**Hand-over after customer visit: drop stacker**

The customer builds cut-to-length lines for steel service centres. He needs a sheet metal drop stacker with lift table and discharge conveyor for the end of each line, about four a year. Today two men stack by hand. His own fitters will assemble and service the machines.

**Work**
- Steel sheets 600 to 1,500 mm wide, 1,000 to 4,000 mm long, 0.4 to 3 mm thick. They arrive singly at 30 m/min, underside 1,062 mm above the floor.
- Packs up to 3,000 kg, edges within 5 mm.
- Each pack lies on a timber pallet of up to 150 kg, 105 to 145 mm high and 20 mm shorter and narrower than the sheet. Pallet and pack together stand up to 470 mm high.
- Empty pallets come by forklift at the discharge end. Packs leave there, straight on from the line.
- A finished pack clears the table within 60 s.
- Any change of sheet size within 2.5 minutes, from the line's panel.

**Site**
- Room 11 m long, 3.6 m wide, 2.4 m high. Floor anchors are allowed, a pit is not.
- Complete machine under 5.5 t, for the floor slab.
- 400 V three-phase, 7.4 kW installed; air at 6 to 8 bar. The line's cabinet houses the controls.
- Two shifts, oily sheet, scale dust.

**Safety**
- It stands inside the line's interlocked fence, with emergency stops within reach all round.
- Nothing may drop if power or air fails.
- Fitters must be able to work under the raised, empty table with it held mechanically.

**Money**
- Build cost no more than €90,000 each, without the line's cabinet. Wearing parts should come from ordinary trade suppliers.

The designer's answer:

**1. Start from the heights**

The sheet arrives at 1,062 mm and there is no pit, so every level must fit below that.

- Roller tops: 1,042 mm, 20 below the arriving sheet.
- Top of the pile: held at 800 mm, a drop of about 240 mm.
- Lower end of the end stop: 780 mm, just below the pile's top, so a falling sheet stays guided.
- A 470 mm load must leave under that stop, so the lowered chains may stand at 310 mm at most. I put them at 249 mm, which leaves 531 mm.
- The lowest pallet, 105 mm, needs the chains at 695 mm. A 450 mm stroke takes them to 699 mm.

The load cases are:

- 3,150 kg of pack and pallet;
- one sheet of 4 × 1.5 m × 3 mm, 141 kg, arriving with ½ × 141 × 0.5² = 17.6 J;
- a full pack of 1,000 mm sheets, which lies right at the back.

**2. Let go of the sheet by swinging its rollers away**

A travelling suction gantry would also stack, but it needs cups for every size and a second moving bridge, which the cost aim does not allow. Rollers that slide out must retract past the sheet's edge on slides 4 m apart. I hang each row of 40 acetal rollers on four C-shaped hooks, keyed to one 50 mm shaft in three flange bearings. The hooks' throats let the sheet's edge pass.

The rollers reach 194 mm under the sheet. Swung by 65°, their nearest corner lies 28 mm outside its edge; at 55° it would still be under it.

Two 80 mm air cylinders turn each shaft. Pulling at 6 bar, each gives 2.7 kN, so on the shortest arm 2 × 2.7 × 0.078 = 0.42 kN m. The bare rail, 62 kg at 0.18 m when open, needs 0.11 kN m, and rollers and hooks add less than that. Pilot check valves hold the rails if the air supply fails. They sit in the valve boxes, so a burst hose could still drop a sheet: they must move to the cylinders' ports.

**3. Square the pile on four sides**

Pushers with a 50 mm stroke stand from 760 to 840 mm, around the pile's top. Greased rods and bronze bushes carry them, and self-aligning couplers keep side load off the cylinders. Each pusher carries a back stop finger that reaches 12 mm above the rollers. The sheet's tail passes over the fingers and drops in front of them.

The end stop's steel face runs on two ball bushes against a hydraulic damper of 25 mm stroke, in line with the sheet. The mean force is 17.6 / 0.025 = 0.7 kN. Screw, carriage and thrust bearing are sized for 4.2 kN, as if the sheet stopped in 4.2 mm.

**4. Set both sizes by screw**

Belts would stretch under the knock; trapezoidal screws are stiff and lock themselves.

- **Width:** the side beams slide on two 60 mm hardened bars. Two Tr40x7 screws, right- and left-handed and joined by chain, move both beams at 16 mm/s. At 44 N m and 30 % efficiency they give 2π × 44 × 0.3 / 0.007 = 12 kN, against under 2 kN of friction.
- **Length:** the stop hangs from a central beam overhead, so packs can leave beneath it. A Tr36x6 screw drives it at 280 rpm, 28 mm/s. Its thrust bearing sits at the far end, so the knock puts the screw in tension and cannot buckle it.

**5. Lift at the corners**

The lowered strands clear the floor by 58 mm, which leaves no room for a scissor lift. Four screw jacks at 40 mm/s would need about 44 kN × 0.04 / 0.3 = 5.9 kW; the other motors leave 4.1 kW of the supply. So I use four 63 mm hydraulic cylinders and a 4 kW pump. At 50 bar they lift 62 kN, against 44 kN with the table and its ballast estimated at 1.3 t. A four-chamber dosing cylinder keeps them level, and a seated valve and hose-burst valves hold the load.

The short pack decides the structure. Its centre lies 338 mm behind the far cylinders and tips the table with 3,150 × 9.81 × 0.338 = 10.4 kN m. The table's own weight resists with about 1.4 times that, which alone would leave the near lift seats 1.7 kN between them. So two 30 mm ballast plates, 216 kg together, are welded into the table's nose, 3.0 m from the far cylinders. They add 216 × 9.81 × 3.0 = 6.4 kN m, which makes it about 2.0 times and puts 4.3 kN on the near seats.

Each far cylinder takes 17.6 kN of payload. Two webs share this over 1.14 m, 10 kN m each, or 129 MPa at the chain windows, about 140 with the table's own weight. They are therefore unbroken 15 mm S355 plates from cylinder to cylinder, and the strands butt against them.

Cam followers on strips on the posts guide the table. For maintenance, a steel bar on each post slides in under it.

**6. Carry the pallet on two chains**

The inner 16B-1 chains run 500 mm apart, so the narrowest pallet, 580 mm, reaches 40 mm past each. The outer pair, at ±850 mm, carries no pallet in this range. With friction of 0.15 a full load needs 3,150 × 9.81 × 0.15 × 0.077 = 0.36 kN m; each 1.1 kW gearmotor gives 0.52 kN m at 9 m/min. Run backwards, the chains bring the empty pallet against two stops on the table's tail.

**7. Build from saw, laser and welder**

At four a year no casting or press tool pays. Hollow sections also keep the mass down.

| Family | Material | Process | What it asks |
|---|---|---|---|
| Posts, beams, ties, strands | S235, S355 tube and channel | sawn, drilled, welded | square ends, vents in closed tubes |
| Upper side beams | S235 sheet | cut and folded as two halves | sleeve holes cut flat |
| Plates, hooks, webs | S235, S355 | laser cut | flat outlines, tapped afterwards |
| Guide bars and rods | hardened shaft steel | cut, drilled | ground stock diameter kept |
| Hubs, sleeves, boss | S235, S355 | turned | round bores; hub keyways broached |
| Rollers | acetal | turned | a bearing seat in each end |
| Bushes | phosphor bronze | bought, bored out | 0.5 mm play for welded sleeves |

Bought: gearmotors, screws, cylinders, chains, sprockets, bearings, dampers, valves and sensors.

**8. Hoses that follow the beams**

A light bridge across the frame carries two conduits, which hang in loops to the side beams. Oil hoses lie on the floor. The table motor's cable hangs in a loop from a post. The cables lead, some through valve and junction boxes, to one terminal box on the far right post.

**9. Assembly and service**

1. Build the table with shaft, idlers and chains; stand the posts round it.
2. Fit the cylinders, table rest and lengthwise ties.
3. Build the side beams on their bars and screws; lower them in.
4. Bolt on the top beams, then the central beam and stop.
5. Add the width drive, bridge, floor conveyor and power pack.
6. Connect oil, air and cables; test the stop circuit.

Bars and width screws slide out sideways through holes in the ties for a change of bush or nut. They are 2.6 m long and need more floor beside the frame than a 3.6 m wide room leaves; there the side beams must be lifted out first. Bearings are sealed, except the stop screw's thrust bearing; the bushes of beams and pushers have wipers and nipples.

**10. Check against the brief**

| Target | Verdict |
|---|---|
| Sheet width and length | met; 10 mm to each limit switch, 20 mm to each hard stop |
| 0.4 mm sheet | missed when wide: across 1.11 m between rollers it would sag about 0.5 m. Estimated limits, to be tested: 0.4 mm at 1,000 wide, 0.6 at 1,250, 0.9 at 1,500. The sheet's middle needs a third support, which halves the span and cuts the sag to 0.5 / 2⁴ = 0.03 m. With the pile below, it must hold from above, by permanent magnets that air draws off for the drop; their place beside the end stop and a clean release have to be worked out, with weight and cost |
| Arrival at 30 m/min, 1,062 mm | height not shown yet: the rollers lie 20 mm below the sheet, up to 36 mm with the guide bars' sag; sag and damping to be tested. A release takes at least 2 × 65° / 130°/s + 0.2 s of fall = 1.2 s, or 0.6 m of travel. Question to the customer: what gap do the sheets leave? |
| 3,000 kg pack on pallet | lifting force met in total; under a short pack each far cylinder carries about 20 kN, or 64 bar, which the dosing cylinder must pass on: to be tested, with web stress and tipping margin |
| 470 mm load | met, 531 mm free |
| Pallets in, packs out at one end | to be tested; forks must straddle two pack stops, 260 mm over all |
| Edges within 5 mm | to be tested; 2 mm play set lengthwise |
| Clear in 60 s | met by calculation: 11 s down, 32 s out |
| Size change in 2.5 min | met by calculation: 3,000 mm at 28 mm/s, with creep about 112 s, or 118 s at 265 rpm |
| 11 × 3.6 × 2.4 m, no pit | met in operation: 9.8 × 3.2 × 2.09 m with hoses; missed for drawing out guide bars and width screws sideways; lifting in the side beams under 2.4 m to be tested. Question to the customer: can one wall open opposite the bars and screws, 1.42 m up? |
| Under 5.5 t | 5.15 t by estimate, ballast included, which leaves 0.35 t for the middle support; to be weighed |
| 400 V, 7.4 kW; air 6 to 8 bar | met: 4 + 2 × 1.1 + 0.75 + 0.37 = 7.32 kW; at 6 bar the rails have 0.42 kN m against under 0.22 |
| Oil, dust, two shifts | wear to be tested, weld fatigue of the lift webs to be worked out |
| Emergency stops all round | missed on the conveyor's left side, with 5.4 m between the tail's button and the near left post's: a second rope-pull switch must go there. Fitted: one on each post, one at the conveyor's tail, and a rope-pull switch for the conveyor's right side, which has no button. Its rope runs 3.5 m at 1.1 m height and ends 1.7 m from the near right post's button |
| Nothing drops; table held | missed if an air hose to the rails bursts, until their check valves sit on the cylinders; other valves and lock bars fitted, to be tested |
| €90,000 | not costed; quotes and hours must be added up before release; served by sawn and laser-cut parts, round guide bars and trade units |
| Wearing parts from the trade | partly met: chains, sprockets, bearings and bushes are; the bushes, 60x70x40 and 30x38x20, are bored out to keep the 0.5 mm play, which welded sleeves and sagging bars need. Side pads, rollers and the chain shoe are turned to drawing. Stock ones must be chosen instead, and carriage, rails and shoe post drawn to suit |

Weak spots, all still open:

- The near lift seats are only lightly loaded under a short, heavy pack: 4.3 kN between them, ballast included. This rests on the table's estimated weight; the table must be weighed and the ballast checked against it before the first such pack.
- The stop screw runs at 280 rpm against an estimated whirling speed of 335, or 84 %; the usual limit is 80 %. Its inverter must be set to 265 rpm, which makes the size change about 118 s.
- With the beams at their narrowest, the guide bars sag between 4 mm with held ends and 16 mm with free ends. I will measure this on the first machine. Near 1,000 mm sheet width the lower beams stand only 11 mm above the raised outer chains; the sag there must be worked out before release, and thicker bars drawn if it uses up that gap.

The model that follows still lacks:

- the middle support: no release without it;
- stock side pads, rollers and chain shoe: likewise, as the rails are drilled for the rollers' axles before assembly;
- the second rope-pull switch, and check valves on the rails' cylinders: likewise.

design.py (build123d, millimetres) builds the pieces and their assembly, and ends with product, the parts list, where each made piece names the folder of its shop programs. Part 1 of 5:

FILE: design.py
"""Drop stacker for the end of a cut-to-length line, with its lift table and floor conveyor."""
import math
from collections import defaultdict, namedtuple

from build123d import *


X, Y, Z = Vector(1, 0, 0), Vector(0, 1, 0), Vector(0, 0, 1)
BOTH = (1, -1)
Section = namedtuple("Section", "w h wall", defaults=(0,))
Drilled = namedtuple("Drilled", "at along d depth pitch reamed through sunk", defaults=(0, False, True, 0))
Chain = namedtuple("Chain", "pitch roller inside plate high pin over tooth")
Housing = namedtuple("Housing", "bore long holes hole high flange deep ring wide screw")
LeadNut = namedtuple("LeadNut", "d lead body flange thick long circle screw")
WormBox = namedtuple("WormBox", "centres wide circle motor long")
Grip = namedtuple("Grip", "thread cable flats high")
COARSE = {5: 0.8, 6: 1, 8: 1.25, 10: 1.5, 12: 1.75, 14: 2, 16: 2}
CLEAR = {5: 5.5, 6: 6.6, 8: 9, 10: 11, 12: 13.5, 16: 17.5, 20: 24}
HEX_HEAD = {8: (13, 5.3), 10: (16, 6.4), 12: (18, 7.5), 14: (21, 8.8), 16: (24, 10), 20: (30, 12.5)}
CAP_HEAD = {5: (8.5, 4), 6: (10, 5), 8: (13, 6), 10: (16, 8)}
WASHER = {8: (8.4, 16, 1.6), 10: (10.5, 20, 2), 16: (17, 30, 3)}
SUNK_HEAD = 22.4  # ISO 10642 M10
WIDE_WASHER = (10.5, 28, 4)  # DIN 6340 M10
NIPPLE_D, NIPPLE_L = 6, 5.5  # thread of a grease nipple DIN 71412 A
LEAD_IN, PRESS, RUN, SLIP, BUSH_PLAY, WELD_GAP = 1, 0.09, 0.1, 0.25, 0.5, 0.4


def corners(dx, dy):
    return [(i * dx, j * dy) for i in BOTH for j in BOTH]


def on_circle(d):
    return corners(d / math.sqrt(8), d / math.sqrt(8))


def tapped(spots, d, t, pitch=0):
    """Tapped holes through a plate that lies evenly about z = 0."""
    return [Drilled((x, y, t / 2), -Z, d, t, pitch or COARSE[d]) for x, y in spots]


def plain(spots, d, t, reamed=False):
    return [Drilled((x, y, t / 2), -Z, d, t, 0, reamed) for x, y in spots]


# The work
PACK_KG, SHEET_KG, SHEET_KNOCK = 3000, 141, 4200  # a full pack; one sheet of 4000 x 1500 x 3; the newtons that the stop is built for
SHEET_WIDTHS, SHEET_LENGTHS, SHEET_PLAY = (600, 1500), (4000, 1000), 2
OVERRUN = 20  # from the largest or smallest sheet to an axis's hard stop; its limit switch trips halfway
# Every pile is built on the user's timber pallet, 105 to 145 high and 20 shorter and narrower than the sheet, which rides on the two inner chains.
# The lift holds the pallet's or pile's top at PILE_Z, between the pushers and the stops; lowered, a pack up to 525 high leaves under the end stop.
PALLET_H, PALLET_KG, PALLET_SHORTER, PILE_Z = 120, 150, 20, 800

# Portal
POST, POST_X, SPAN, HEIGHT = Section(120, 120, 6), 1390, 2900, 2090
MID, POST_FACE = SPAN / 2, POST_X - POST.w / 2
FOOT, FOOT_SHIFT = (300, 500, 20), 30
ANCHORS = [(x, y + FOOT_SHIFT) for x, y in corners(120, 220)]  # M20 floor anchors
CAP, COLLAR, COLLAR_Z = (200, 150, 12), (230, 170, 12), 1900
HEAD_CHEEK, HEAD_GUSSET = Section(90, 30, 5), (22, 70, 6)
POST_L, HEAD_L = HEIGHT - CAP[2] - FOOT[2], HEIGHT - CAP[2] - COLLAR_Z
BEAM, TOP_Z, BAR_Z = Section(100, 180, 5), 1770, 1420
JOINT, JOINT_PAD_T, JOINT_PLATE_T, JOINT_BOLTS, VENT = 200, 25, 20, corners(75, 65), 25
JOINT_T = JOINT_PAD_T + JOINT_PLATE_T
TOP_L, TIE_L = 2 * (POST_FACE - JOINT_T), SPAN - POST.h - 2 * JOINT_T
BEAM_TOP, BEAM_UNDER, TIE_FACE = BAR_Z + BEAM.h / 2, BAR_Z - BEAM.h / 2, POST_X - BEAM.w / 2
STUB, STUB_L, STUB_PLATE, STUB_BOLTS = Section(100, 100, 5), 175, (130, 180, 10), [(0, 70), (0, -70)]
BRIDGE, BRIDGE_Z = Section(50, 50, 3), 1895
BRIDGE_FOOT_Z = BEAM_TOP + STUB_L + 2 * STUB_PLATE[2]
BRIDGE_LEG_L, BRIDGE_L = BRIDGE_Z - BRIDGE_FOOT_Z, 2 * POST_X

# Roller chains ISO 606 16B-1 and 10B-1, all on 19 teeth
CHAIN_16B, CHAIN_10B, TEETH = Chain(25.4, 15.88, 17.02, 3.7, 21, 8.28, 36, 16.2), Chain(15.875, 10.16, 9.65, 1.7, 14.7, 5.08, 19.6, 9.1), 19
TOOTH = 360 / TEETH
FLOOR_LINKS, TABLE_LINKS, SYNC_LINKS, MOTOR_LINKS = 342, 380, 234, 84  # the floor chains take one 4 m pack


def pitch_radius(chain):
    return chain.pitch / 2 / math.sin(math.pi / TEETH)


def centres(chain, links):
    return (links - TEETH) / 2 * chain.pitch


# Both conveyors
STRANDS, FLOOR_AXLE_Z, LIFTED, STROKE = (-850, -250, 250, 850), 161, 380, 450
TABLE_AXLE_Z, FLOOR_DRIVE_Y, TABLE_IDLER_Y, WHEEL_ROOM = FLOOR_AXLE_Z + LIFTED, -1350, -1130, 100
FLOOR_IDLER_Y = FLOOR_DRIVE_Y - centres(CHAIN_16B, FLOOR_LINKS)
TABLE_DRIVE_Y = TABLE_IDLER_Y + centres(CHAIN_16B, TABLE_LINKS)
FLOOR_L, TABLE_L = FLOOR_DRIVE_Y - FLOOR_IDLER_Y - 2 * WHEEL_ROOM, TABLE_DRIVE_Y - TABLE_IDLER_Y - 2 * WHEEL_ROOM
SOLE, FLOOR_BEAM, FLOOR_GUIDE, FLOOR_TIE = Section(100, 60, 6), Section(80, 140, 6), Section(15, 30), Section(60, 120, 4)
FLOOR_TOP = SOLE.h + FLOOR_BEAM.h
TAIL_TIE_Y, TAIL_CELL_Y, PACK_STOP_Y = -5200, -5400, -5500  # a 4 m pack halts 180 clear of the table's nose
FLOOR_TIES = [*(-1600 - 875 * k for k in range(4)), TAIL_TIE_Y]
PACK_STOP, PACK_STOP_X, TAIL_POST, BUTTON_POST_L = (90, 370, 20), 120, Section(80, 80, 5), 1100
TAIL_POST_Z, BUTTON_POST_X = FLOOR_TOP - FLOOR_TIE.h, STRANDS[0] - (FLOOR_BEAM.w + TAIL_POST.w) / 2
ANCHOR_TAB, ANCHOR_TAB_YS = (90, 80, 10), (-1750, -4950)
DECK, DECK_Y = (500, FLOOR_TIES[-2] - TAIL_TIE_Y + 45, 4), (FLOOR_TIES[-2] + TAIL_TIE_Y) / 2
STRAND, TABLE_GUIDE, TABLE_TIE = Section(80, 160, 6), Section(15, 12), Section(160, 65, 7)
BAY_L, MID_BAY_L = STRANDS[1] - STRANDS[0] - STRAND.w, STRANDS[2] - STRANDS[1] - STRAND.w
CHEEK_UP, CHEEK_DOWN, CHEEK_BACK = 57, 100, 190
TABLE_TOP = TABLE_AXLE_Z + CHEEK_UP
CHAIN_TOP = TABLE_AXLE_Z + pitch_radius(CHAIN_16B) + CHAIN_16B.high / 2
TABLE_TIES = (-785, 1050, 1900, 3200)  # all but the first
DRIVE_CHEEK_T, DRIVE_CHEEK_NOSE, SHAFT_SLOT = 20, 120, 56
IDLER_CHEEK_T, IDLER_CHEEK_NOSE, IDLER_CHEEK_BACK, SLACK_OFF, NUT_ROOM = 20, 70, 280, 13, (15, 64)
AXLE_D, AXLE_L, TAKE_UP_X, TAKE_UP_LUG = 30, 136, (STRAND.w + IDLER_CHEEK_T) / 2, (28, 124, 12)
TAKE_UP_SCREWS = [(0, 47), (0, -47)]
SHAFT_D, SHAFT_ENDS = 50, (-967, 1078)
KEY_50, KEY_40, KEY_25 = (14, 9, 5.5, 40), (12, 8, 5, 28), (8, 7, 4, 28)  # DIN 6885: wide, high, sunk, long
LONG_KEY_50, LONG_KEY_40 = (*KEY_50[:3], 80), (*KEY_40[:3], 80)  # 90 and 127 MPa on their flanks at 520 N m
UCFL210, UCFL206 = Housing(50, 197, 157, 19, 115, 18, 40, 63, 52, 8), Housing(30, 148, 117, 16, 80, 13, 31, 42, 38, 6)
INSERT_SCREW_ANGLES = (60, -60)  # an insert's two set screws stand either side of the shaft's keyway
HUB_16B, HUB_10B, HUB_PINION = (80, 40), (70, 30), (56, 30)
COUPLING_X, COUPLING_L, COUPLING_HUB, GEARBOX_X, GEARBOX_HIGH, GEARBOX_SHAFT = 1080, 170, 85, 1255, 90, 40
GEARBOX_BOLTS, COUPLING_KEY, COUPLING_SCREW = corners(97, 70), 44, 55
CHAIN_MOTOR, CHAIN_MOTOR_AT, MOTOR_BOX, MOTOR_BOX_AT, GLAND_L = (158, 225), 114, 88, 62, 18
MOTOR_BOX_HIGH, MOTOR_LID, MOTOR_LID_T, MOTOR_LID_SCREWS, GEARBOX_SEAM = 47, 94, 15, corners(36, 36), 2
BRACKET_X = STRANDS[-1] + STRAND.w / 2 + DRIVE_CHEEK_T
BRACKET_L, BRACKET_T, BRACKET_RIB, BRACKET_RIB_YS, BRACKET_FOOT_X = 470, 15, (120, 12, 10), (-180, 112), 1195
BRACKET_FOOT_L = FLOOR_AXLE_Z - GEARBOX_HIGH - BRACKET_T

# Lift
RAM_Y, RAM_D, RAM_BORE, RAM_ROD, RAM_L, RAM_BELOW, RAM_GLAND, RAM_PISTON = 220, 80, 63, 40, 580, 168, 60, 50
RAM_FLANGE, RAM_BOLTS, RAM_SPIGOT_L, RAM_PORT = (130, 130, 20), corners(48, 48), 12, 14
RAM_SEAT, RAM_FLOAT, KEEPER = (20, 55, 20), 5, (90, 10)  # spherical thrust bearing GE20-AW, free to slide so far each way inside its keeper
RAM_FOOT_Z = FOOT[2] + RAM_SEAT[2]
RAM_PLATE, WEB_T, WEB_DEEP = (170, 210, 20), 15, 198
WEB_FACE = RAM_Y - RAM_PLATE[1] / 2
WEB_EDGE = [(POST_X + RAM_PLATE[0] / 2, 0), (POST_X + RAM_PLATE[0] / 2, -110), (950, -WEB_DEEP)]
WEB_WINDOW, WEB_WINDOW_DOWN = (56, 48, 10), 132
BALLAST, BALLAST_Y = (BAY_L, 880, 30), (TABLE_TIES[0] + WEB_FACE) / 2  # 108 kg in each outer bay of the nose
STRAND_NOSE_L, STRAND_TAIL_L = WEB_FACE - TABLE_IDLER_Y - WHEEL_ROOM, TABLE_DRIVE_Y - WHEEL_ROOM - SPAN + WEB_FACE
STRAND_SPACER_L, STRAND_L = RAM_PLATE[1] - 2 * WEB_T, SPAN - 2 * (WEB_FACE + RAM_PLATE[1])
OUTRIGGER, OUTRIGGER_L = Section(140, 100, 5), 350
LIFT_STRIP, LIFT_STRIP_L = Section(30, 40), 700
FOLLOWER_D, FOLLOWER_W, FOLLOWER_STUD, FOLLOWER_L, ECCENTRIC, FOLLOWER_PLAY, CARRIER_T = 35, 19, 16, 32.5, (20, 14), 0.2, 20  # cam follower KRE35
FOLLOWER_OFF = FOLLOWER_D / 2 + FOLLOWER_PLAY
HORN = [(-100, 57), (-60, 57), (-45, 72), (38, 15), (38, -15), (-50, -92), (-100, -43)]
HORN_X = POST_FACE - LIFT_STRIP.w - FOLLOWER_OFF
GUIDE_LUG_Y, GUIDE_LUG_Z, GUIDE_LUG_HALF = LIFT_STRIP.h / 2 + FOLLOWER_OFF, 487, 28
REST_Y, REST_L, REST_FOOT = -950, 2 * STRANDS[-1] + STRAND.w, (70, 160, FLOOR_AXLE_Z + CHEEK_UP - STRAND.h - BRIDGE.h)
GAUGE_TARGET, TARGET_GAP, GAUGE_Y = (130, 30, 6), 6, 40  # the gauge's beam passes 20 behind the lift strip
LOCK_BAR, LOCK_BAR_L, LOCK_NOSE_X, LOCK_THROW, LOCK_PLAY, LOCK_GAP = Section(20, 60), 170, 1315, 45, 1, 9
LOCK_Z = GUIDE_LUG_Z - GUIDE_LUG_HALF + STROKE - LIFTED - LOCK_GAP - LOCK_BAR.h / 2
LOCK_OFF = (LOCK_BAR.w + LOCK_PLAY) / 2
LOCK_GUIDE_OUT, LOCK_GUIDE_UP, LOCK_GUIDE_DOWN, LOCK_GUIDE_T, LOCK_KNOB, KNOB_STUD, PLUNGER = 38, 52, 75, 15, (16, 70), (8, 12), (8, 20)
LOCK_GUIDE_X = (LOCK_THROW + LOCK_KNOB[0] + LOCK_GUIDE_T) / 2
LOCK_KNOB_AT = POST_X + LOCK_THROW / 2 - LOCK_NOSE_X
DIVIDER_D, DIVIDER_L, DIVIDER_Y, DIVIDER_BOLTS = 140, 960, -140, corners(80, 45)
SKID, SKID_AT, TANK, TANK_X, MANIFOLD_X = (1080, 520, 12), (850, 3980), (600, 400, 330), -200, 450
TANK_BOLTS, MANIFOLD_Y, MANIFOLD_BOLTS = corners(260, 225), -160, [(0, 55), (0, -55)]
TANK_FOOT, PUMP_X, PUMP_MOTOR = 10, -130, (190, 300)
GUARD, GUARD_L = Section(150, 80, 3), 480

# Side beams; x and z of the hook, lever and bracket count from the torsion shaft
PIVOT_X, PIVOT_Z, SET_WIDTH, SWING = 435, 1205, 1000, 65
NARROWER, WIDER = (abs(width - SET_WIDTH) / 2 + OVERRUN for width in SHEET_WIDTHS)
UPPER_L, UPPER_HALF = 3260, Section(BEAM.h, BEAM.w / 2, BEAM.wall)  # two folded halves, for the sleeves' holes
BAR_Y, BAR_D, SCREW_Y = 250, 60, MID - centres(CHAIN_10B, SYNC_LINKS) / 2
PAD_T, BAR_PAD, BEARING_PAD = 20, (160, 160), (170, 100)
PAD_FACE = TIE_FACE - PAD_T
BAR_L = 2 * PAD_FACE - 4
SOCKET_FLANGE, SOCKET_HUB, SOCKET_BOLTS, SOCKET_SCREW_Z = (150, 20), (90, 70), on_circle(120), 48
BAR_COLLAR = (BAR_D, 90, 20)  # DIN 705 A
SLEEVE_D, SLEEVE_L, SLEEVE_BORE, GUIDE_BUSH = 90, 260, 64, (BAR_D, 70, 40)
BAR_WIPER, SLEEVE_NIPPLE, BAR_HOLE = (*GUIDE_BUSH[:2], 7), 64, 65
COLLAR_XS = {end: PIVOT_X + end + math.copysign(SLEEVE_L + BAR_COLLAR[2], end) / 2 for end in (-NARROWER, WIDER)}
DIMPLE = (10.2, 4)
TR40, TR36 = LeadNut(40, 7, 63, 95, 16, 73, 78, 8), LeadNut(36, 6, 45, 70, 16, 59, 58, 6)  # ISO 2904 threads
SCREW_HOLE, NUT_PAD, CHAIN_X = 48, (130, 130, 15), 14
HANGER_T, HANGER_HALF, HANGER_WEB = 20, 140, (345, 6)
HANGER_OUT, HANGER_SHOULDER = 955, 1240
LOWER, LOWER_X, LOWER_Z, LOWER_L = Section(80, 160, 5), 850, 790, 2980
LOWER_TOP, UPPER_OUT = LOWER_Z + LOWER.h / 2, PIVOT_X + BEAM.w / 2
HANGER = [(400, BEAM_UNDER), (UPPER_OUT, BEAM_UNDER), (UPPER_OUT, 1480), (510, 1480), (540, 1400, 20), (630, 1400, 20), (675, 1290, 20), (HANGER_OUT, HANGER_SHOULDER),
          (HANGER_OUT, 895), (925, LOWER_TOP), (770, LOWER_TOP), (770, 1115, 15), (600, 1145, 40), (490, 1260, 40), (400, 1280)]
SHAFT_BRACKET = [(32, -108, 28), (60, 0, 60), (40, BEAM_UNDER - PIVOT_Z), (-BEAM.w / 2, BEAM_UNDER - PIVOT_Z), (-BEAM.w / 2, 295), (-100, 295), (-115, 275), (-115, 95, 30),
                 (-60, -5, 60), (-32, -108, 28)]
SHAFT_BRACKET_T = 25
TORSION_Y, TORSION_L, TORSION_TAPPED, SHAFT_CAP, CAP_SUNK = -820, 4090, 20, (58, 20), 10
HUB_D, HUB_SHORT, HUB_LONG, HUB_SCREW_AT = 80, 20, 60, 62
HUB_KEYWAY = SHAFT_D / 2 + 3.8  # DIN 6885
HOOK_T, HOOK_R, HOOK_Y, SHAFT_BRACKET_Y = 20, 65, -290, -160
INNER_HOOK_Y = 900  # spans of 1190 at most: the swung rail sags 0.2 between its hooks
RAIL, RAIL_IN, RAIL_UNDER, ROLLER_DROP = Section(25, 80), -53, -259, 195
HOOK = [(30, 56), (255, -75, 80), (255, RAIL_UNDER, 90), (RAIL_IN + RAIL.w, RAIL_UNDER), (RAIL_IN + RAIL.w, -216),
        (205, -216, 52), (205, -118, 52), (90, -80, 100), (20, -76, 60), (-34, -54)]
ROLLER_D, ROLLER_L, ROLLER_BORE, ROLLER_PITCH, ROLLERS, ROLLER_Y, RAIL_END = 65, 75, 20, 100, 40, -450, 35
RAIL_L = (ROLLERS - 1) * ROLLER_PITCH + 2 * RAIL_END
BEARING_6001, ROLLER_SHIM = (12, 28, 8), (12, 18, 1)  # shim DIN 988
ROLLER_AXLE_D, ROLLER_AXLE_L, ROLLER_GAP = BEARING_6001[0] - 0.05, 70, 0.3  # ISO 7379 shoulder screw 12 f9 x 70
ROLLER_START = ROLLER_SHIM[2] + ROLLER_GAP
ROLLER_SEAT = ROLLER_AXLE_L - ROLLER_START - ROLLER_GAP - BEARING_6001[2]

# Air cylinders ISO 15552, bore 80
AIR_BORE, AIR_SQUARE, AIR_BODY, AIR_NOSE, AIR_ROD, AIR_PISTON, AIR_EYE, AIR_FORK = 80, 95, 128, 46, 25, 40, 36, 90
SWING_STROKE, SWING_OUT, PUSH_STROKE, PUSH_OUT, AIR_Y, CLEVIS_PIN, FORK_W, EYE_W = 125, 124.5, 50, 40, 130, 20, 40, 65
LEVER, LEVER_T, LEVER_R = (110, -45), 20, (55, 25)
MAST_L, MAST_CAP, MAST_LUG_T, MAST_LUG_OUT = 270, (100, 100, 6), 25, 83
SWING_L = AIR_EYE + AIR_BODY + SWING_STROKE + AIR_NOSE + SWING_OUT + AIR_FORK
SWING_LEAN = math.asin((BEAM.w / 2 + MAST_LUG_OUT - LEVER[0]) / SWING_L)
PUSH_PAD, PUSH_FLANGE, PUSH_BOLTS, PUSH_HOLE, PUSH_THREAD = (110, 156, 15), (95, 150, 16), corners(31.5, 63), 50, (20, 1.5, 40)  # flange MF1
PUSHER_X, PUSHER_L, PUSHER, PUSHER_BACK, PUSHER_LIP = 510, 4140, Section(120, 60, 4), Section(60, 60, 5), Section(20, 20, 2)
PUSHER_OUT = PUSHER_X + PUSHER.w + PUSHER_BACK.w
PUSH_FACE = LOWER_X + LOWER.w / 2 + PUSH_PAD[2] + PUSH_FLANGE[2]
ROD_EXTENSION, ROD_NUT_T, ROD_FLATS = 40, 10, 22  # the piston rod's flats and lock nuts stand inboard of the lower beam
PUSH_SHOULDER = AIR_NOSE + ROD_EXTENSION + PUSH_OUT
COUPLER_D, COUPLER_L, COUPLER_TAPPED, THREAD_SPARE = 45, 70, 36, 3
COUPLER_AT = PUSH_SHOULDER + THREAD_SPARE + ROD_NUT_T
PUSH_ROD_AT = COUPLER_AT + COUPLER_L + THREAD_SPARE + ROD_NUT_T
PUSH_ROD_HOLE, PUSH_ROD_L = 38.5, 40
PUSH_ROD_D = PUSH_ROD_HOLE - WELD_GAP  # 1 1/2 inch bar
ROD_Y, ROD_D, ROD_L, ROD_SLEEVE_D, ROD_SLEEVE_L, ROD_SLEEVE_BORE = 300, 30, 260, PUSH_HOLE - WELD_GAP, 190, 32
ROD_BUSH, ROD_SLEEVE_X, ROD_NIPPLE = (ROD_D, 38, 20), 765, 40
ROD_WIPER = (*ROD_BUSH[:2], 5)
ROD_PAD, ROD_BOLTS, ROD_BOLT_HOLE, ROD_TAPPED = (130, 50, 12), [(45, 0), (-45, 0)], 14, 25  # each flange can be set by 2 each way
ROLLER_TOP = PIVOT_Z - ROLLER_DROP + ROLLER_D / 2
BACK_STOP_Y, BACK_STOP_T, BACK_STOP_TOP = MID + PUSHER_L / 2, 12, ROLLER_TOP + 12  # the line delivers the sheet 20 above the rollers
FINGER_X, FINGER_W = 260, 60  # with the pusher drawn back, the back stop's finger stands behind the rollers' inner ends
BACK_STOP = [(370, 755, 30), (PUSHER_OUT + 5, 755, 5), (PUSHER_OUT + 5, 845, 5), (FINGER_X + FINGER_W, 845, 60),
             (FINGER_X + FINGER_W, BACK_STOP_TOP, 15), (FINGER_X, BACK_STOP_TOP, 15), (FINGER_X, 845, 40)]  # its slanted heel clears the pallet stop
PALLET_STOP, PALLET_STOP_X, PALLET_STOP_Y = (70, 270, 20), 80, BACK_STOP_Y - PALLET_SHORTER / 2  # lower than the lowest pallet

# Central beam and end stop
TRACK, TRACK_W, TRACK_Z, TRACK_Y, TRACK_L = Section(120, 40, 7), 180, 1280, -1570, 4720
TRACK_TOP, TRACK_ROOM = TRACK_Z + TRACK.w / 2, (TRACK_W - 2 * TRACK.wall, TRACK.w - 2 * TRACK.wall)
TRACK_TIE = (TRACK_W, 140, 10)
DROP_L = TOP_Z - BEAM.h / 2 - JOINT_T - TRACK_TOP - TRACK_TIE[2]
END_PLATE, END_FRAME_T, END_BOLTS = (228, 130, 20), 12, corners(100, 46)
EYE_BOLT_X, EYE_BOLT_L = 36, 13
BOSS_D, BOSS_L, BOSS_SEAT, BOSS_HOLE = 58, 16, 52, 30
BEARING_6004, BEARING_6004_SPLIT, THRUST_51106, THRUST_WASHER, THRUST_HOLE = (20, 42, 12), 27, (30, 47, 11), 3, 34
BOSS_SPIGOT, BOSS_BORE, BOSS_FLOAT = BOSS_SEAT - RUN, BEARING_6004[1] + 0.01, 3  # a gap for retaining compound, and an H7 bore
THRUST_SEAT = THRUST_51106[1] + BUSH_PLAY
STOP_Y, CARRIAGE_HALF, CARRIAGE_STEP = 2150, 160, 110
STOP_PLATE, STOP_BOLTS, STOP_BAR, STOP_BAR_L = (150, 160, 15), corners(60, 62), Section(80, 80, 5), 360
STOP_FACE, BUFFER_BAR, STOP_ROD_ZS, DAMPER_Z, STOP_BAR_HOLE = (80, 345, 12), Section(60, 20), (60, 318), 264, 36
DAMPER_D, DAMPER_L, DAMPER_ROD, DAMPER_BUTTON, DAMPER_STROKE, DAMPER_NUT = 33, 105, 10, (26, 15), 25, (41, 10)  # 17.6 J at 30 m/min give 900 N
DAMPER_TAPPED = 11
STOP_GAP = DAMPER_NUT[1] + DAMPER_STROKE + DAMPER_BUTTON[1]
BALL_BUSH, BALL_BUSH_FLANGE, BALL_BUSH_SCREWS = (20, 32, 80), (42, 8), on_circle(43)  # linear ball bush LMK20L
STOP_ROD_L = STOP_GAP - BALL_BUSH_FLANGE[1] + BALL_BUSH[2]
STOP_FACE_Y = STOP_Y + STOP_BAR.h / 2 + BUFFER_BAR.h + STOP_GAP + STOP_FACE[2]
STOP_TRAVEL = [BACK_STOP_Y - SHEET_PLAY - length - STOP_FACE_Y - e * OVERRUN for e, length in zip(BOTH, SHEET_LENGTHS)]
STOP_SWITCH_YS = (STOP_Y + STOP_TRAVEL[0] + OVERRUN / 2 - CARRIAGE_HALF, STOP_Y + STOP_TRAVEL[1] - OVERRUN / 2 + CARRIAGE_STEP)
TRACK_TIE_YS = (0, SPAN, *STOP_SWITCH_YS, MID)
CARRIAGE_W, CARRIAGE_UP, CARRIAGE_DOWN, CARRIAGE_LEDGE = 89, 53, 110, 38
CARRIAGE_AXLES, CARRIAGE_ROLLER_Z = (-125, 70), TRACK_ROOM[1] / 2 - FOLLOWER_OFF
CARRIAGE_ROLLERS = [(y, k * CARRIAGE_ROLLER_Z) for y in CARRIAGE_AXLES for k in BOTH]
CARRIAGE_PADS, PAD_PLAY, SIDE_PAD_SUNK = [(y, 0) for y in CARRIAGE_AXLES], 1.5, 20
SIDE_PAD = (30, (TRACK_ROOM[0] - CARRIAGE_W) / 2 - PAD_PLAY)  # keeps the carriage 4 or more off the flanges' edges
KEY_HOLE, KEY_HOLE_Y = 16, 1800  # the cam followers' eccentrics are set through these holes
SUPPORT_T, SUPPORT_GAP, SUPPORT_SCREW_Z, SUPPORT_SHIM = 20, 3, 30, (30, 90)
SUPPORT = (TRACK_ROOM[0] - 2 * SUPPORT_GAP, TRACK_ROOM[1] - 2 * SUPPORT_GAP)
JOURNAL_D, THREAD_GAP = TR36.d - TR36.lead, 6  # the nut passes over the stop screw's plain ends
SCREW_BUSH, GREASE_WAY = (JOURNAL_D, 38, 20), 5
SUPPORT_YS = [STOP_Y + end + math.copysign(CARRIAGE_HALF + SUPPORT_T / 2, end) for end in STOP_TRAVEL]
STOP_SCREW_Y = TRACK_Y - END_FRAME_T - END_PLATE[2] + BEARING_6004[2]
STOP_SCREW_L = TRACK_L + 2 * (END_FRAME_T + END_PLATE[2]) - BEARING_6004[2]
NMRV063, NMRV050, WORM_BORE = WormBox(63, 112, 95, 158, 250), WormBox(50, 92, 85, 140, 220), 25
STOP_SCREW_END = STOP_SCREW_L + NMRV050.wide - 1
STAND_X, STAND_T, STAND_W, STAND_R, STAND_SLOT = 56, 10, 200, 68, (12, 10)
SHOE, SHOE_POST, SHOE_SLOT = (50, 30), (60, 220, 10), 120
SHOE_Z = BAR_Z + pitch_radius(CHAIN_10B) - (CHAIN_10B.high + SHOE[0]) / 2 - RUN
WIDTH_MOTOR_Y = SCREW_Y + centres(CHAIN_10B, MOTOR_LINKS) * math.cos(math.radians(TOOTH))
WIDTH_MOTOR_Z = BAR_Z + centres(CHAIN_10B, MOTOR_LINKS) * math.sin(math.radians(TOOTH))
STUB_SHAFT_X, STUB_SHAFT_L, STUB_SHAFT_D, STUB_SHAFT_KEYS, STUB_SHAFT_COLLAR = -16, 188, WORM_BORE - 0.02, (20, 133), (32, 35, 77)

# Switchgear on the frame
SENSOR_D, SENSOR_L, SENSOR_GAP, TAB, TAB_HOLE = 12, 60, 2, (60, 40, 6), 45
TERMINAL_BOX, TERMINAL_Z, AIR_UNIT, AIR_UNIT_Z, STOP_BUTTON, STOP_BUTTON_Z = (200, 300, 120), 1400, (90, 200, 80), 850, (72, 80, 60), 1100
VALVE_BOX, GAUGE, GAUGE_Z, SIGHT_TUBE, SIGHT_TUBE_L, SIGHT_TUBE_Z = (120, 200, 85), (60, 90, 45), 1085, Section(60, 80, 3), 100, 910
EAR, EAR_T = 12, 5
MAST_EDGE = STUB.w / 2 - STUB.wall  # the middle of the mast's corner trips the width switches
WIDTH_SWITCH_XS, WIDTH_SWITCH_Z = (PIVOT_X - NARROWER + OVERRUN / 2 - MAST_EDGE, PIVOT_X + WIDER - OVERRUN / 2 + MAST_EDGE), 1660
REAR_BUTTON_Z, ROPE_EYE = 1200, 80  # the rope's eye counts from the middle of its switch
GLAND_COLUMNS, GLAND_ROWS = (-80, -50, 50, 80), (35, 65, 95)
DISTRIBUTOR, BOX_PAD_W, BOX_PAD_T, DISTRIBUTOR_Y, SENSOR_BOX_X = (56, 140, 40), 60, 10, 1950, 450
LIFT_SWITCH_X, PHOTOCELL_REACH = POST_X + GLAND_COLUMNS[0], 25
LIFT_TRIP = 2  # the guide horn's slanted edges trip the lift's limit switches so far before each end of the stroke
HORN_EDGES = [round(z + (LIFT_SWITCH_X - HORN_X - x) * (to_z - z) / (to_x - x)) for (x, z), (to_x, to_z) in (HORN[4:6], HORN[2:4])]
LIFT_SWITCH_ZS = (FLOOR_AXLE_Z + HORN_EDGES[0] + LIFT_TRIP, FLOOR_AXLE_Z + STROKE + HORN_EDGES[1] - LIFT_TRIP)
TAIL_CELL = (PACK_STOP_X - PACK_STOP[2] / 2, TAIL_CELL_Y, 170)
PILE_CELL_Y = 2880  # within the shortest sheet's pile
GAP_CELL = (STRANDS[1] + STRAND.w / 2 + DRIVE_CHEEK_T, -1270, 95)  # just beyond the table's nose with its take-ups run out
PILE_GAUGE_Y = ROLLER_Y + 32.5 * ROLLER_PITCH  # it looks down between two rollers
CABLE_GRIP, CONDUIT_GRIP, GRIP_TAB, GRIP_HOLE = Grip(25, 13, 29, 28), Grip(50, 34, 55, 43), (70, 60, 8), 35  # glands EN 62444
CONDUIT_TAB_W, SWING_TUBE_D, OIL_HOSE_D = 70, 10, 20  # air tube of 7.5 bore, oil hose DN12
CONDUIT_GRIP_X, MOTOR_GRIP_X, TABLE_GRIP = 900, 100, (POST_X + 20, SPAN + POST.h / 2, 480)
EARTH_Z, EARTH_AT, LUG_T, LUG_L, LUG_BARREL, TOOTHED_WASHER = 1120, (110, 80), 1, 20, 7, (6.4, 11, 0.7)


def ears(box):
    return [(0, k * (box[1] / 2 + EAR)) for k in BOTH]


def post_screws(box, z, face, y=0):
    return [Drilled(face * POST.w / 2 + (0, y, z + dz - FOOT[2]), -face, 6, POST.wall, COARSE[6]) for _, dz in ears(box)]


def nipple_hole(outside, inside, z):
    return [Drilled((0, outside / 2, z), -Y, NIPPLE_D, (outside - inside) / 2 + 1, COARSE[NIPPLE_D])]


# Drilled holes, in each piece's own coordinates
POST_VENT_Z = 1930
VENT_HOLE = Drilled((0, POST.h / 2, POST_VENT_Z), -Y, VENT, POST.wall)
POST_HOLES = [VENT_HOLE, *post_screws(STOP_BUTTON, REAR_BUTTON_Z, Y)]
GAUGE_POST_HOLES = [*POST_HOLES, Drilled((0, -POST.h / 2, POST_VENT_Z), Y, VENT, POST.wall), *post_screws(GAUGE, GAUGE_Z, X, GAUGE_Y)]
TERMINAL_POST_HOLES = [VENT_HOLE, *post_screws(TERMINAL_BOX, TERMINAL_Z, Y), *post_screws(AIR_UNIT, AIR_UNIT_Z, Y), *post_screws(STOP_BUTTON, STOP_BUTTON_Z, X),
                       Drilled((0, POST.h / 2, EARTH_Z - FOOT[2]), -Y, 6, POST.wall, COARSE[6])]
BUTTON_POST_HOLES = [Drilled((0, -TAIL_POST.h / 2, STOP_BUTTON_Z + dz - TAIL_POST_Z), Y, 6, TAIL_POST.wall, COARSE[6]) for _, dz in ears(STOP_BUTTON)]
ROPE_POST_HOLES = [Drilled((0, k * TAIL_POST.h / 2, STOP_BUTTON_Z - TAIL_POST_Z), -k * Y, CLEAR[6], TAIL_POST.wall) for k in BOTH]
TIE_HOLES = [Drilled((k * BEAM.w / 2, 0, TIE_L / 2 + e * (MID - y)), -k * X, d, BEAM.wall) for k in BOTH for e in BOTH for y, d in ((BAR_Y, BAR_HOLE), (SCREW_Y, SCREW_HOLE))]
LOCK_GUIDE_HOLES = [Drilled((LOCK_OFF, LOCK_GUIDE_UP, 0), -Y, PLUNGER[0], LOCK_GUIDE_UP - LOCK_BAR.h / 2 - LOCK_PLAY, COARSE[PLUNGER[0]])]
LOCK_BAR_HOLES = [Drilled((0, LOCK_BAR.h / 2, LOCK_KNOB_AT), -Y, KNOB_STUD[0], KNOB_STUD[1] + 3, COARSE[KNOB_STUD[0]], through=False)]
DIVIDER_FOOT_HOLES = tapped([(x, y + DIVIDER_Y) for x, y in DIVIDER_BOLTS], 12, FOOT[2])
JOINT_PAD_HOLES = tapped(JOINT_BOLTS, 16, JOINT_PAD_T)
JOINT_PLATE_HOLES = plain(JOINT_BOLTS, CLEAR[16], JOINT_PLATE_T)
STUB_PLATE_HOLES = tapped(STUB_BOLTS, 10, STUB_PLATE[2])
BAR_PAD_HOLES = tapped(SOCKET_BOLTS, 12, PAD_T)
BEARING_PAD_HOLES = tapped([(k * UCFL206.holes / 2, 0) for k in BOTH], 14, PAD_T)
DRIVE_CHEEK_HOLES = tapped([(k * UCFL210.holes / 2, 0) for k in BOTH], 16, DRIVE_CHEEK_T)
AXLE_HOLES = [Drilled((AXLE_D / 2, 0, AXLE_L / 2 + k * TAKE_UP_X), -X, 12, AXLE_D, COARSE[12]) for k in BOTH]
IDLER_CHEEK_HOLES = [Drilled((IDLER_CHEEK_NOSE, y, 0), -X, 8, 17, COARSE[8], through=False) for _, y in TAKE_UP_SCREWS]
TAKE_UP_HOLES = plain([(0, 0)], CLEAR[12], TAKE_UP_LUG[2]) + plain(TAKE_UP_SCREWS, CLEAR[8], TAKE_UP_LUG[2])
BOX_PAD_HOLES, VALVE_PAD_HOLES = (tapped(ears(box), 6, BOX_PAD_T) for box in (DISTRIBUTOR, VALVE_BOX))
CABLE_TAB_HOLES, CONDUIT_TAB_HOLES = (tapped([(GRIP_HOLE, 0)], grip.thread, GRIP_TAB[2], 1.5) for grip in (CABLE_GRIP, CONDUIT_GRIP))
BRACKET_HOLES = tapped([(GEARBOX_X - BRACKET_X + x, y) for x, y in GEARBOX_BOLTS], 12, BRACKET_T) + tapped([EARTH_AT], 6, BRACKET_T)
RAM_PLATE_HOLES = tapped(RAM_BOLTS, 12, RAM_PLATE[2])
FOLLOWER_HOLE = plain([(0, 0)], ECCENTRIC[0], CARRIER_T, True)
SKID_HOLES = tapped([(TANK_X + x, y) for x, y in TANK_BOLTS] + [(MANIFOLD_X + x, MANIFOLD_Y + y) for x, y in MANIFOLD_BOLTS], 10, SKID[2])
SOCKET_HOLES = [*(Drilled((x, y, 0), Z, CLEAR[12], SOCKET_FLANGE[1]) for x, y in SOCKET_BOLTS), Drilled((0, SOCKET_HUB[0] / 2, SOCKET_SCREW_Z), -Y, 10, 20, COARSE[10])]
BAR_HOLES = [Drilled((0, BAR_D / 2, BAR_L / 2 + s * x), -Y, *DIMPLE, through=False) for s in BOTH for x in COLLAR_XS.values()]
NUT_PAD_HOLES = tapped(on_circle(TR40.circle), TR40.screw, NUT_PAD[2])
LOWER_HOLES = [Drilled((k * LOWER.w / 2, 0, LOWER_L / 2 + e * (MID - y)), -k * X, PUSH_HOLE, LOWER.wall) for k in BOTH for e in BOTH for y in (AIR_Y, ROD_Y)]
UPPER_HOLES = [(UPPER_L / 2 + e * (MID - y), d) for e in BOTH for y, d in ((BAR_Y, SLEEVE_D + WELD_GAP), (SCREW_Y, SCREW_HOLE))]
PUSH_ROD_HOLES = [Drilled((0, 0, PUSH_ROD_L), -Z, PUSH_THREAD[0], PUSH_ROD_L, PUSH_THREAD[1])]
PUSHER_BACK_HOLES = [Drilled((PUSHER_BACK.w / 2, 0, PUSHER_L / 2 + e * (MID - AIR_Y)), -X, PUSH_ROD_HOLE, PUSHER_BACK.wall) for e in BOTH]
ROD_PAD_HOLES = tapped(ROD_BOLTS, 10, ROD_PAD[2])
ROD_FLANGE_HOLES = [Drilled((0, 0, -ROD_PAD[2] / 2), Z, CLEAR[10], ROD_PAD[2], sunk=SUNK_HEAD)]
GUIDE_ROD_HOLES = [Drilled((0, 0, 0), Z, 10, ROD_TAPPED, COARSE[10], through=False)]
SLEEVE_HOLES, ROD_SLEEVE_HOLES = nipple_hole(SLEEVE_D, SLEEVE_BORE, SLEEVE_L - SLEEVE_NIPPLE), nipple_hole(ROD_SLEEVE_D, ROD_SLEEVE_BORE, ROD_SLEEVE_L - ROD_NIPPLE)
SHAFT_BRACKET_HOLES = tapped([(0, k * UCFL210.holes / 2) for k in BOTH], 16, SHAFT_BRACKET_T)
HUB_HOLES = [Drilled((HUB_D / 2, 0, HUB_SCREW_AT), -X, 10, (HUB_D - SHAFT_D) / 2, COARSE[10])]
RAIL_HOLES = [Drilled((RAIL.w / 2, -ROLLER_DROP - RAIL_UNDER - RAIL.h / 2, RAIL_END + k * ROLLER_PITCH), -X, 10, RAIL.w, COARSE[10]) for k in range(ROLLERS)]
LEVER_HOLES = plain([LEVER], CLEVIS_PIN, LEVER_T, True)
MAST_LUG_HOLES = plain([(0, 0)], CLEVIS_PIN, MAST_LUG_T, True)
PUSH_PAD_HOLES = tapped(PUSH_BOLTS, 10, PUSH_PAD[2])
TRACK_HOLES = [Drilled((k * SUPPORT_SCREW_Z, 0, y - TRACK_Y), Y, CLEAR[8], TRACK.wall) for y in SUPPORT_YS for k in BOTH]
TRACK_HOLES += [Drilled((0, 0, PILE_GAUGE_Y + y - TRACK_Y), Y, 6, TRACK.wall, COARSE[6]) for _, y in ears(GAUGE)]
TRACK_HOLES += [Drilled((k * CARRIAGE_ROLLER_Z, 0, KEY_HOLE_Y - TRACK_Y), Y, KEY_HOLE, TRACK.wall) for k in BOTH]
TRACK_SENSOR_X = (CARRIAGE_W - CARRIER_T) / 2
TRACK_TIE_HOLES = tapped([(TRACK_SENSOR_X, 0)], SENSOR_D, TRACK_TIE[2], 1)
END_FRAME_HOLES = tapped(END_BOLTS, 10, END_FRAME_T)
END_HOLES = plain(END_BOLTS, CLEAR[10], END_PLATE[2])
END_PLATE_HOLES = END_HOLES + [Drilled((-EYE_BOLT_X, END_PLATE[1] / 2, 0), -Y, 8, EYE_BOLT_L + 3, COARSE[8], through=False)]
MOTOR_PLATE_HOLES = END_HOLES + plain(on_circle(NMRV050.circle), CLEAR[8], END_PLATE[2])
SUPPORT_HOLES = [*(Drilled((x, y, 0), (-math.copysign(1, x), 0, 0), 8, 16, COARSE[8], through=False) for x, y in corners(SUPPORT[0] / 2, SUPPORT_SCREW_Z)),
                 Drilled((0, -SUPPORT[1] / 2, 0), Y, NIPPLE_D, 8, COARSE[NIPPLE_D], through=False), Drilled((0, -SUPPORT[1] / 2, 0), Y, GREASE_WAY, (SUPPORT[1] - SCREW_BUSH[1]) / 2 + 1)]
SCREW_BUSH_HOLES = [Drilled((0, -SCREW_BUSH[1] / 2 - PRESS, SCREW_BUSH[2] / 2), Y, GREASE_WAY, 6)]
CARRIAGE_HOLES = plain(CARRIAGE_ROLLERS, ECCENTRIC[0], CARRIER_T, True) + tapped(CARRIAGE_PADS, 10, CARRIER_T)
NUT_PLATE_HOLES = tapped(on_circle(TR36.circle), TR36.screw, CARRIER_T)
CARRIAGE_SOLE_HOLES = tapped(STOP_BOLTS, 10, STOP_PLATE[2])
STOP_FLANGE_HOLES = plain(STOP_BOLTS, CLEAR[10], STOP_PLATE[2])
STUB_SHAFT_HOLES = [Drilled((0, 0, STUB_SHAFT_L), -Z, 10, 18, COARSE[10], through=False)]
SHOE_HOLES = [Drilled((0, 0, 0), Z, CLEAR[10], SHOE[1])]
STOP_BAR_HOLES = [Drilled((0, k * STOP_BAR.h / 2, z), -k * Y, STOP_BAR_HOLE, STOP_BAR.wall) for k in BOTH for z in (*STOP_ROD_ZS, DAMPER_Z)]
BUFFER_BAR_HOLES = [Drilled((0, BUFFER_BAR.h / 2, DAMPER_Z), -Y, DAMPER_D, BUFFER_BAR.h, 1.5),
                    *(Drilled((0, BUFFER_BAR.h / 2, z), -Y, BALL_BUSH[1] + BUSH_PLAY, BUFFER_BAR.h) for z in STOP_ROD_ZS),
                    *(Drilled((x, BUFFER_BAR.h / 2, z + dz), -Y, 5, 12, COARSE[5], through=False) for z in STOP_ROD_ZS for x, dz in BALL_BUSH_SCREWS)]
STOP_FACE_HOLES = [Drilled((0, z - STOP_FACE[1] / 2, STOP_FACE[2] / 2), -Z, CLEAR[10], STOP_FACE[2], sunk=SUNK_HEAD) for z in (*STOP_ROD_ZS, DAMPER_Z)]


# Sketches and features that many pieces share
def hollow(section):
    """A cold-formed hollow section, EN 10219."""
    with BuildSketch() as sketch:
        RectangleRounded(section.w, section.h, 2 * section.wall)
        RectangleRounded(section.w - 2 * section.wall, section.h - 2 * section.wall, section.wall, mode=Mode.SUBTRACT)
    return sketch.sketch


def channel(section, folded=False):
    """A channel with its back on the x axis; a folded one has an inside radius of one thickness."""
    with BuildSketch() as sketch:
        Rectangle(section.w, section.h, align=(Align.CENTER, Align.MIN))
        with Locations((0, section.wall)):
            Rectangle(section.w - 2 * section.wall, section.h, align=(Align.CENTER, Align.MIN), mode=Mode.SUBTRACT)
        if folded:
            fillet(sketch.vertices().group_by(Axis.Y)[1], section.wall)
            fillet(sketch.vertices().group_by(Axis.Y)[0], 2 * section.wall)
    return sketch.sketch


def outline(points):
    """A polygon; a third number rounds that corner."""
    flat = [p[:2] for p in points]
    clockwise = sum(a[0] * b[1] - a[1] * b[0] for a, b in zip(flat, flat[1:] + flat[:1])) < 0
    with BuildSketch() as sketch:
        Polygon(*(flat[::-1] if clockwise else flat), align=None)
        for x, y, radius in (p for p in points if len(p) == 3):
            fillet(sketch.vertices().sort_by_distance((x, y, 0))[0], radius)
    return sketch.sketch


def circles(spots, d, mode=Mode.SUBTRACT):
    with Locations(*spots):
        Circle(d / 2, mode=mode)


def rod(d, start, end, mode=Mode.ADD, along=Z, through=(0, 0, 0)):
    """A cylinder from start to end along a line."""
    with Locations(Plane(Vector(through) + Vector(along) * start, z_dir=along)):
        Cylinder(d / 2, end - start, align=(Align.CENTER, Align.CENTER, Align.MIN), mode=mode)


def bore(d, start, end, along=Z, through=(0, 0, 0)):
    rod(d, start, end, Mode.SUBTRACT, along, through)


def block(size, centre, mode=Mode.ADD):
    with Locations(centre):
        Box(*size, mode=mode)


def drill(holes):
    for hole in holes:
        bore(hole.d, 0, hole.depth, hole.along, hole.at)
        if not (hole.through or hole.pitch):
            with Locations(Plane(Vector(hole.at) + Vector(hole.along) * hole.depth, z_dir=hole.along)):
                Cone(hole.d / 2, 0, 0.3 * hole.d, align=(Align.CENTER, Align.CENTER, Align.MIN), mode=Mode.SUBTRACT)
        if hole.sunk:
            with Locations(Plane(hole.at, z_dir=-Vector(hole.along))):
                CounterSinkHole(hole.d / 2, hole.sunk / 2, hole.depth, 90)


def lead_ins(piece, size=LEAD_IN):
    """Chamfers the rims of both end faces."""
    ends = piece.faces().filter_by(Axis.Z).sort_by(Axis.Z)
    chamfer(ends[0].edges() + ends[-1].edges(), size)


def hexagon(flats, start, end, mode=Mode.ADD):
    with BuildSketch(Plane.XY.offset(start)) as sketch:
        RegularPolygon(flats / 2, 6, major_radius=False)
    extrude(sketch.sketch, end - start, mode=mode)


def keyway(d, key, start, end):
    """A hub's bore with its keyway toward +y."""
    bore(d, start, end)
    block((key[0], key[1] + 0.3, end - start), (0, d / 2 - key[2] + key[1] / 2 + 0.15, (start + end) / 2), Mode.SUBTRACT)


def keyseat(d, key, z):
    with BuildSketch(Plane((0, d / 2 - key[2], z), Z, Y)) as sketch:
        SlotOverall(key[3], key[0])
    extrude(sketch.sketch, key[1], mode=Mode.SUBTRACT)


# Portal
def make_post(holes=POST_HOLES):
    """The hole in its head vents the tube for welding."""
    with BuildPart() as piece:
        extrude(hollow(POST), POST_L)
        drill(holes)
    return piece.part


def make_gauge_post():
    return make_post(GAUGE_POST_HOLES)


def make_terminal_post():
    return make_post(TERMINAL_POST_HOLES)


def make_foot(holes=()):
    """Carries a post and a lift cylinder's rod."""
    with BuildPart() as piece:
        with BuildSketch():
            with Locations((0, FOOT_SHIFT)):
                RectangleRounded(*FOOT[:2], 15)
            circles(ANCHORS, CLEAR[20])
        extrude(amount=FOOT[2] / 2, both=True)
        drill(holes)
    return piece.part


def make_divider_foot():
    return make_foot(DIVIDER_FOOT_HOLES)


def make_keeper_ring():
    with BuildPart() as piece:
        with BuildSketch():
            Circle(KEEPER[0] / 2)
            Circle(RAM_SEAT[1] / 2 + RAM_FLOAT, mode=Mode.SUBTRACT)
        extrude(amount=KEEPER[1] / 2, both=True)
    return piece.part


def make_lock_guide():
    with BuildPart() as piece:
        with BuildSketch():
            add(outline([(0, -LOCK_GUIDE_DOWN), (LOCK_GUIDE_OUT, -LOCK_GUIDE_DOWN, 15), (LOCK_GUIDE_OUT, LOCK_GUIDE_UP, 10), (0, LOCK_GUIDE_UP)]))
            with Locations((0, -LOCK_BAR.h / 2)):
                Rectangle(LOCK_BAR.w + LOCK_PLAY, LOCK_BAR.h + LOCK_PLAY, align=Align.MIN, mode=Mode.SUBTRACT)
        extrude(amount=LOCK_GUIDE_T / 2, both=True)
        drill(LOCK_GUIDE_HOLES)
    return piece.part


def make_lock_bar():
    """Pushed in from outside the post, it blocks the raised table under its guide lug for maintenance."""
    with BuildPart() as piece:
        with BuildSketch():
            Rectangle(LOCK_BAR.w, LOCK_BAR.h)
        extrude(amount=LOCK_BAR_L)
        drill(LOCK_BAR_HOLES)
    return piece.part


def make_post_cap():
    with BuildPart() as piece:
        with BuildSketch():
            RectangleRounded(*CAP[:2], 6)
        extrude(amount=CAP[2] / 2, both=True)
    return piece.part


def make_head_collar():
    with BuildPart() as piece:
        with BuildSketch():
            with Locations((0, (COLLAR[1] - POST.h) / 2)):
                RectangleRounded(*COLLAR[:2], 6)
            Rectangle(POST.w + WELD_GAP, POST.h, mode=Mode.SUBTRACT)
        extrude(amount=COLLAR[2] / 2, both=True)
    return piece.part


def make_head_cheek():
    with BuildPart() as piece:
        extrude(channel(HEAD_CHEEK), HEAD_L)
    return piece.part


def make_head_gusset():
    with BuildPart() as piece:
        with BuildSketch():
            add(outline([(0, 0), (HEAD_GUSSET[0], 0), (HEAD_GUSSET[0], 8), (6, HEAD_GUSSET[1]), (0, HEAD_GUSSET[1])]))
        extrude(amount=HEAD_GUSSET[2] / 2, both=True)
    return piece.part


def make_joint_pad():
    with BuildPart() as piece:
        with BuildSketch():
            RectangleRounded(JOINT, JOINT, 10)
        extrude(amount=JOINT_PAD_T / 2, both=True)
        drill(JOINT_PAD_HOLES)
    return piece.part


def make_joint_plate():
    with BuildPart() as piece:
        with BuildSketch():
            RectangleRounded(JOINT, JOINT, 10)
            Circle(VENT / 2, mode=Mode.SUBTRACT)
        extrude(amount=JOINT_PLATE_T / 2, both=True)
        drill(JOINT_PLATE_HOLES)
    return piece.part


def make_top_beam():
    with BuildPart() as piece:
        extrude(hollow(BEAM), TOP_L)
    return piece.part


def make_side_tie():
    """Guide bars and width screws slide out through its holes, for a change of bush, nut or bearing."""
    with BuildPart() as piece:
        extrude(hollow(BEAM), TIE_L)
        drill(TIE_HOLES)
    return piece.part


def make_lift_strip():
    """The table's guide rollers run on two of its faces."""
    with BuildPart() as piece:
        with BuildSketch():
            Rectangle(LIFT_STRIP.w, LIFT_STRIP.h)
        extrude(amount=LIFT_STRIP_L)
    return piece.part

def make_sight_tube():
    """Shields the height gauge's lens."""
    with BuildPart() as piece:
        extrude(hollow(SIGHT_TUBE), SIGHT_TUBE_L)
    return piece.part


def make_bridge_stub():
    with BuildPart() as piece:
        extrude(hollow(STUB), STUB_L)
    return piece.part


def make_stub_plate():
    with BuildPart() as piece:
        with BuildSketch():
            RectangleRounded(*STUB_PLATE[:2], 6)
            Circle(VENT / 2, mode=Mode.SUBTRACT)
        extrude(amount=STUB_PLATE[2] / 2, both=True)
        drill(STUB_PLATE_HOLES)
    return piece.part


def make_bridge_foot():
    with BuildPart() as piece:
        with BuildSketch():
            RectangleRounded(*STUB_PLATE[:2], 6)
            Circle(VENT / 2, mode=Mode.SUBTRACT)
            circles(STUB_BOLTS, CLEAR[10])
        extrude(amount=STUB_PLATE[2] / 2, both=True)
    return piece.part


def make_bridge_leg():
    with BuildPart() as piece:
        extrude(hollow(BRIDGE), BRIDGE_LEG_L + BRIDGE.w)
        split(bisect_by=Plane(Z * BRIDGE_LEG_L, z_dir=X - Z))
    return piece.part


def make_bridge_bar():
    """Carries the hoses that hang down to the side beams."""
    with BuildPart() as piece:
        extrude(hollow(BRIDGE).moved(Pos(0, 0, -BRIDGE.w)), BRIDGE_L + 2 * BRIDGE.w)
        split(bisect_by=Plane((0, 0, 0), z_dir=X + Z))
        split(bisect_by=Plane(Z * BRIDGE_L, z_dir=X - Z))
    return piece.part


def make_bar_pad():
    with BuildPart() as piece:
        with BuildSketch():
            RectangleRounded(*BAR_PAD, 10)
            Circle(BAR_HOLE / 2, mode=Mode.SUBTRACT)
        extrude(amount=PAD_T / 2, both=True)
        drill(BAR_PAD_HOLES)
    return piece.part


def make_bearing_pad():
    with BuildPart() as piece:
        with BuildSketch():
            RectangleRounded(*BEARING_PAD, 10)
            Circle(SCREW_HOLE / 2, mode=Mode.SUBTRACT)
        extrude(amount=PAD_T / 2, both=True)
        drill(BEARING_PAD_HOLES)
    return piece.part


def make_sensor_tab():
    with BuildPart() as piece:
        with BuildSketch():
            add(outline([(0, -TAB[1] / 2), (TAB[0], -TAB[1] / 2, 8), (TAB[0], TAB[1] / 2, 8), (0, TAB[1] / 2)]))
            circles([(TAB_HOLE, 0)], SENSOR_D + 0.5)
        extrude(amount=TAB[2] / 2, both=True)
    return piece.part


def make_box_pad(box=DISTRIBUTOR, holes=BOX_PAD_HOLES):
    with BuildPart() as piece:
        with BuildSketch():
            RectangleRounded(BOX_PAD_W, box[1] + 5 * EAR, 5)
        extrude(amount=BOX_PAD_T / 2, both=True)
        drill(holes)
    return piece.part


def make_valve_box_pad():
    return make_box_pad(VALVE_BOX, VALVE_PAD_HOLES)


def make_cable_tab(holes=CABLE_TAB_HOLES, wide=GRIP_TAB[1]):
    """Its gland takes the pull where a lead leaves the frame."""
    with BuildPart() as piece:
        with BuildSketch():
            add(outline([(0, -wide / 2), (GRIP_TAB[0], -wide / 2, 15), (GRIP_TAB[0], wide / 2, 15), (0, wide / 2)]))
        extrude(amount=GRIP_TAB[2] / 2, both=True)
        drill(holes)
    return piece.part


def make_conduit_tab():
    return make_cable_tab(CONDUIT_TAB_HOLES, CONDUIT_TAB_W)


def make_skid():
    with BuildPart() as piece:
        with BuildSketch():
            RectangleRounded(*SKID[:2], 20)
            with Locations((TANK_X, 0)):
                RectangleRounded(TANK[0] - 160, TANK[1] - 40, 30, mode=Mode.SUBTRACT)
            circles(corners(SKID[0] / 2 - 30, 0)[::2], CLEAR[16])
        extrude(amount=SKID[2] / 2, both=True)
        drill(SKID_HOLES)
    return piece.part


def make_valve_guard():
    with BuildPart() as piece:
        extrude(channel(GUARD, folded=True), GUARD_L)
    return piece.part


# Floor conveyor and lift table
def make_sole():
    with BuildPart() as piece:
        extrude(channel(SOLE), FLOOR_L)
    return piece.part


def make_floor_beam():
    """The chain's return run lies inside it."""
    with BuildPart() as piece:
        extrude(hollow(FLOOR_BEAM), FLOOR_L)
    return piece.part


def make_floor_guide():
    """The chain's rollers run on it, between the link plates."""
    with BuildPart() as piece:
        with BuildSketch():
            Rectangle(FLOOR_GUIDE.w, FLOOR_GUIDE.h)
        extrude(amount=FLOOR_L)
    return piece.part


def make_floor_tie(length=BAY_L):
    with BuildPart() as piece:
        extrude(hollow(FLOOR_TIE), length)
    return piece.part


def make_middle_floor_tie():
    return make_floor_tie(MID_BAY_L)


def make_anchor_tab():
    with BuildPart() as piece:
        with BuildSketch():
            RectangleRounded(*ANCHOR_TAB[:2], 5)
            circles([(10, 0)], CLEAR[16])
        extrude(amount=ANCHOR_TAB[2] / 2, both=True)
    return piece.part


def make_deck():
    with BuildPart() as piece:
        with BuildSketch():
            RectangleRounded(*DECK[:2], 10)
        extrude(amount=DECK[2] / 2, both=True)
    return piece.part


def make_pack_stop():
    """Catches a pack that overruns the tail photocell."""
    reach = TAIL_TIE_Y - FLOOR_TIE.w / 2 - PACK_STOP_Y
    back = reach + PACK_STOP[0]
    with BuildPart() as piece:
        with BuildSketch():
            add(outline([(0, 0), (back, 0, 40), (back, PACK_STOP[1], 40), (reach, PACK_STOP[1], 10), (reach, FLOOR_TIE.h, 30), (0, FLOOR_TIE.h)]))
        extrude(amount=PACK_STOP[2] / 2, both=True)
    return piece.part


def make_button_post(holes=BUTTON_POST_HOLES):
    with BuildPart() as piece:
        extrude(hollow(TAIL_POST), BUTTON_POST_L)
        drill(holes)
    return piece.part


def make_rope_post():
    """The emergency stop's rope runs through it and is clamped behind."""
    return make_button_post(ROPE_POST_HOLES)


def make_table_strand(length=STRAND_L):
    """The chain's return run is drawn straight inside it, without sag"""
    with BuildPart() as piece:
        extrude(hollow(STRAND), length)
    return piece.part


def make_strand_nose():
    return make_table_strand(STRAND_NOSE_L)


def make_strand_spacer():
    return make_table_strand(STRAND_SPACER_L)


def make_strand_tail():
    return make_table_strand(STRAND_TAIL_L)


def make_table_guide():
    with BuildPart() as piece:
        with BuildSketch():
            Rectangle(TABLE_GUIDE.w, TABLE_GUIDE.h)
        extrude(amount=TABLE_L)
    return piece.part


def make_table_tie(length=BAY_L):
    with BuildPart() as piece:
        extrude(channel(TABLE_TIE), length)
    return piece.part


def make_middle_table_tie():
    return make_table_tie(MID_BAY_L)


def make_ballast_plate():
    """Holds the near lift seats down under a short, heavy pack."""
    with BuildPart() as piece:
        with BuildSketch():
            RectangleRounded(*BALLAST[:2], 10)
        extrude(amount=BALLAST[2] / 2, both=True)
    return piece.part
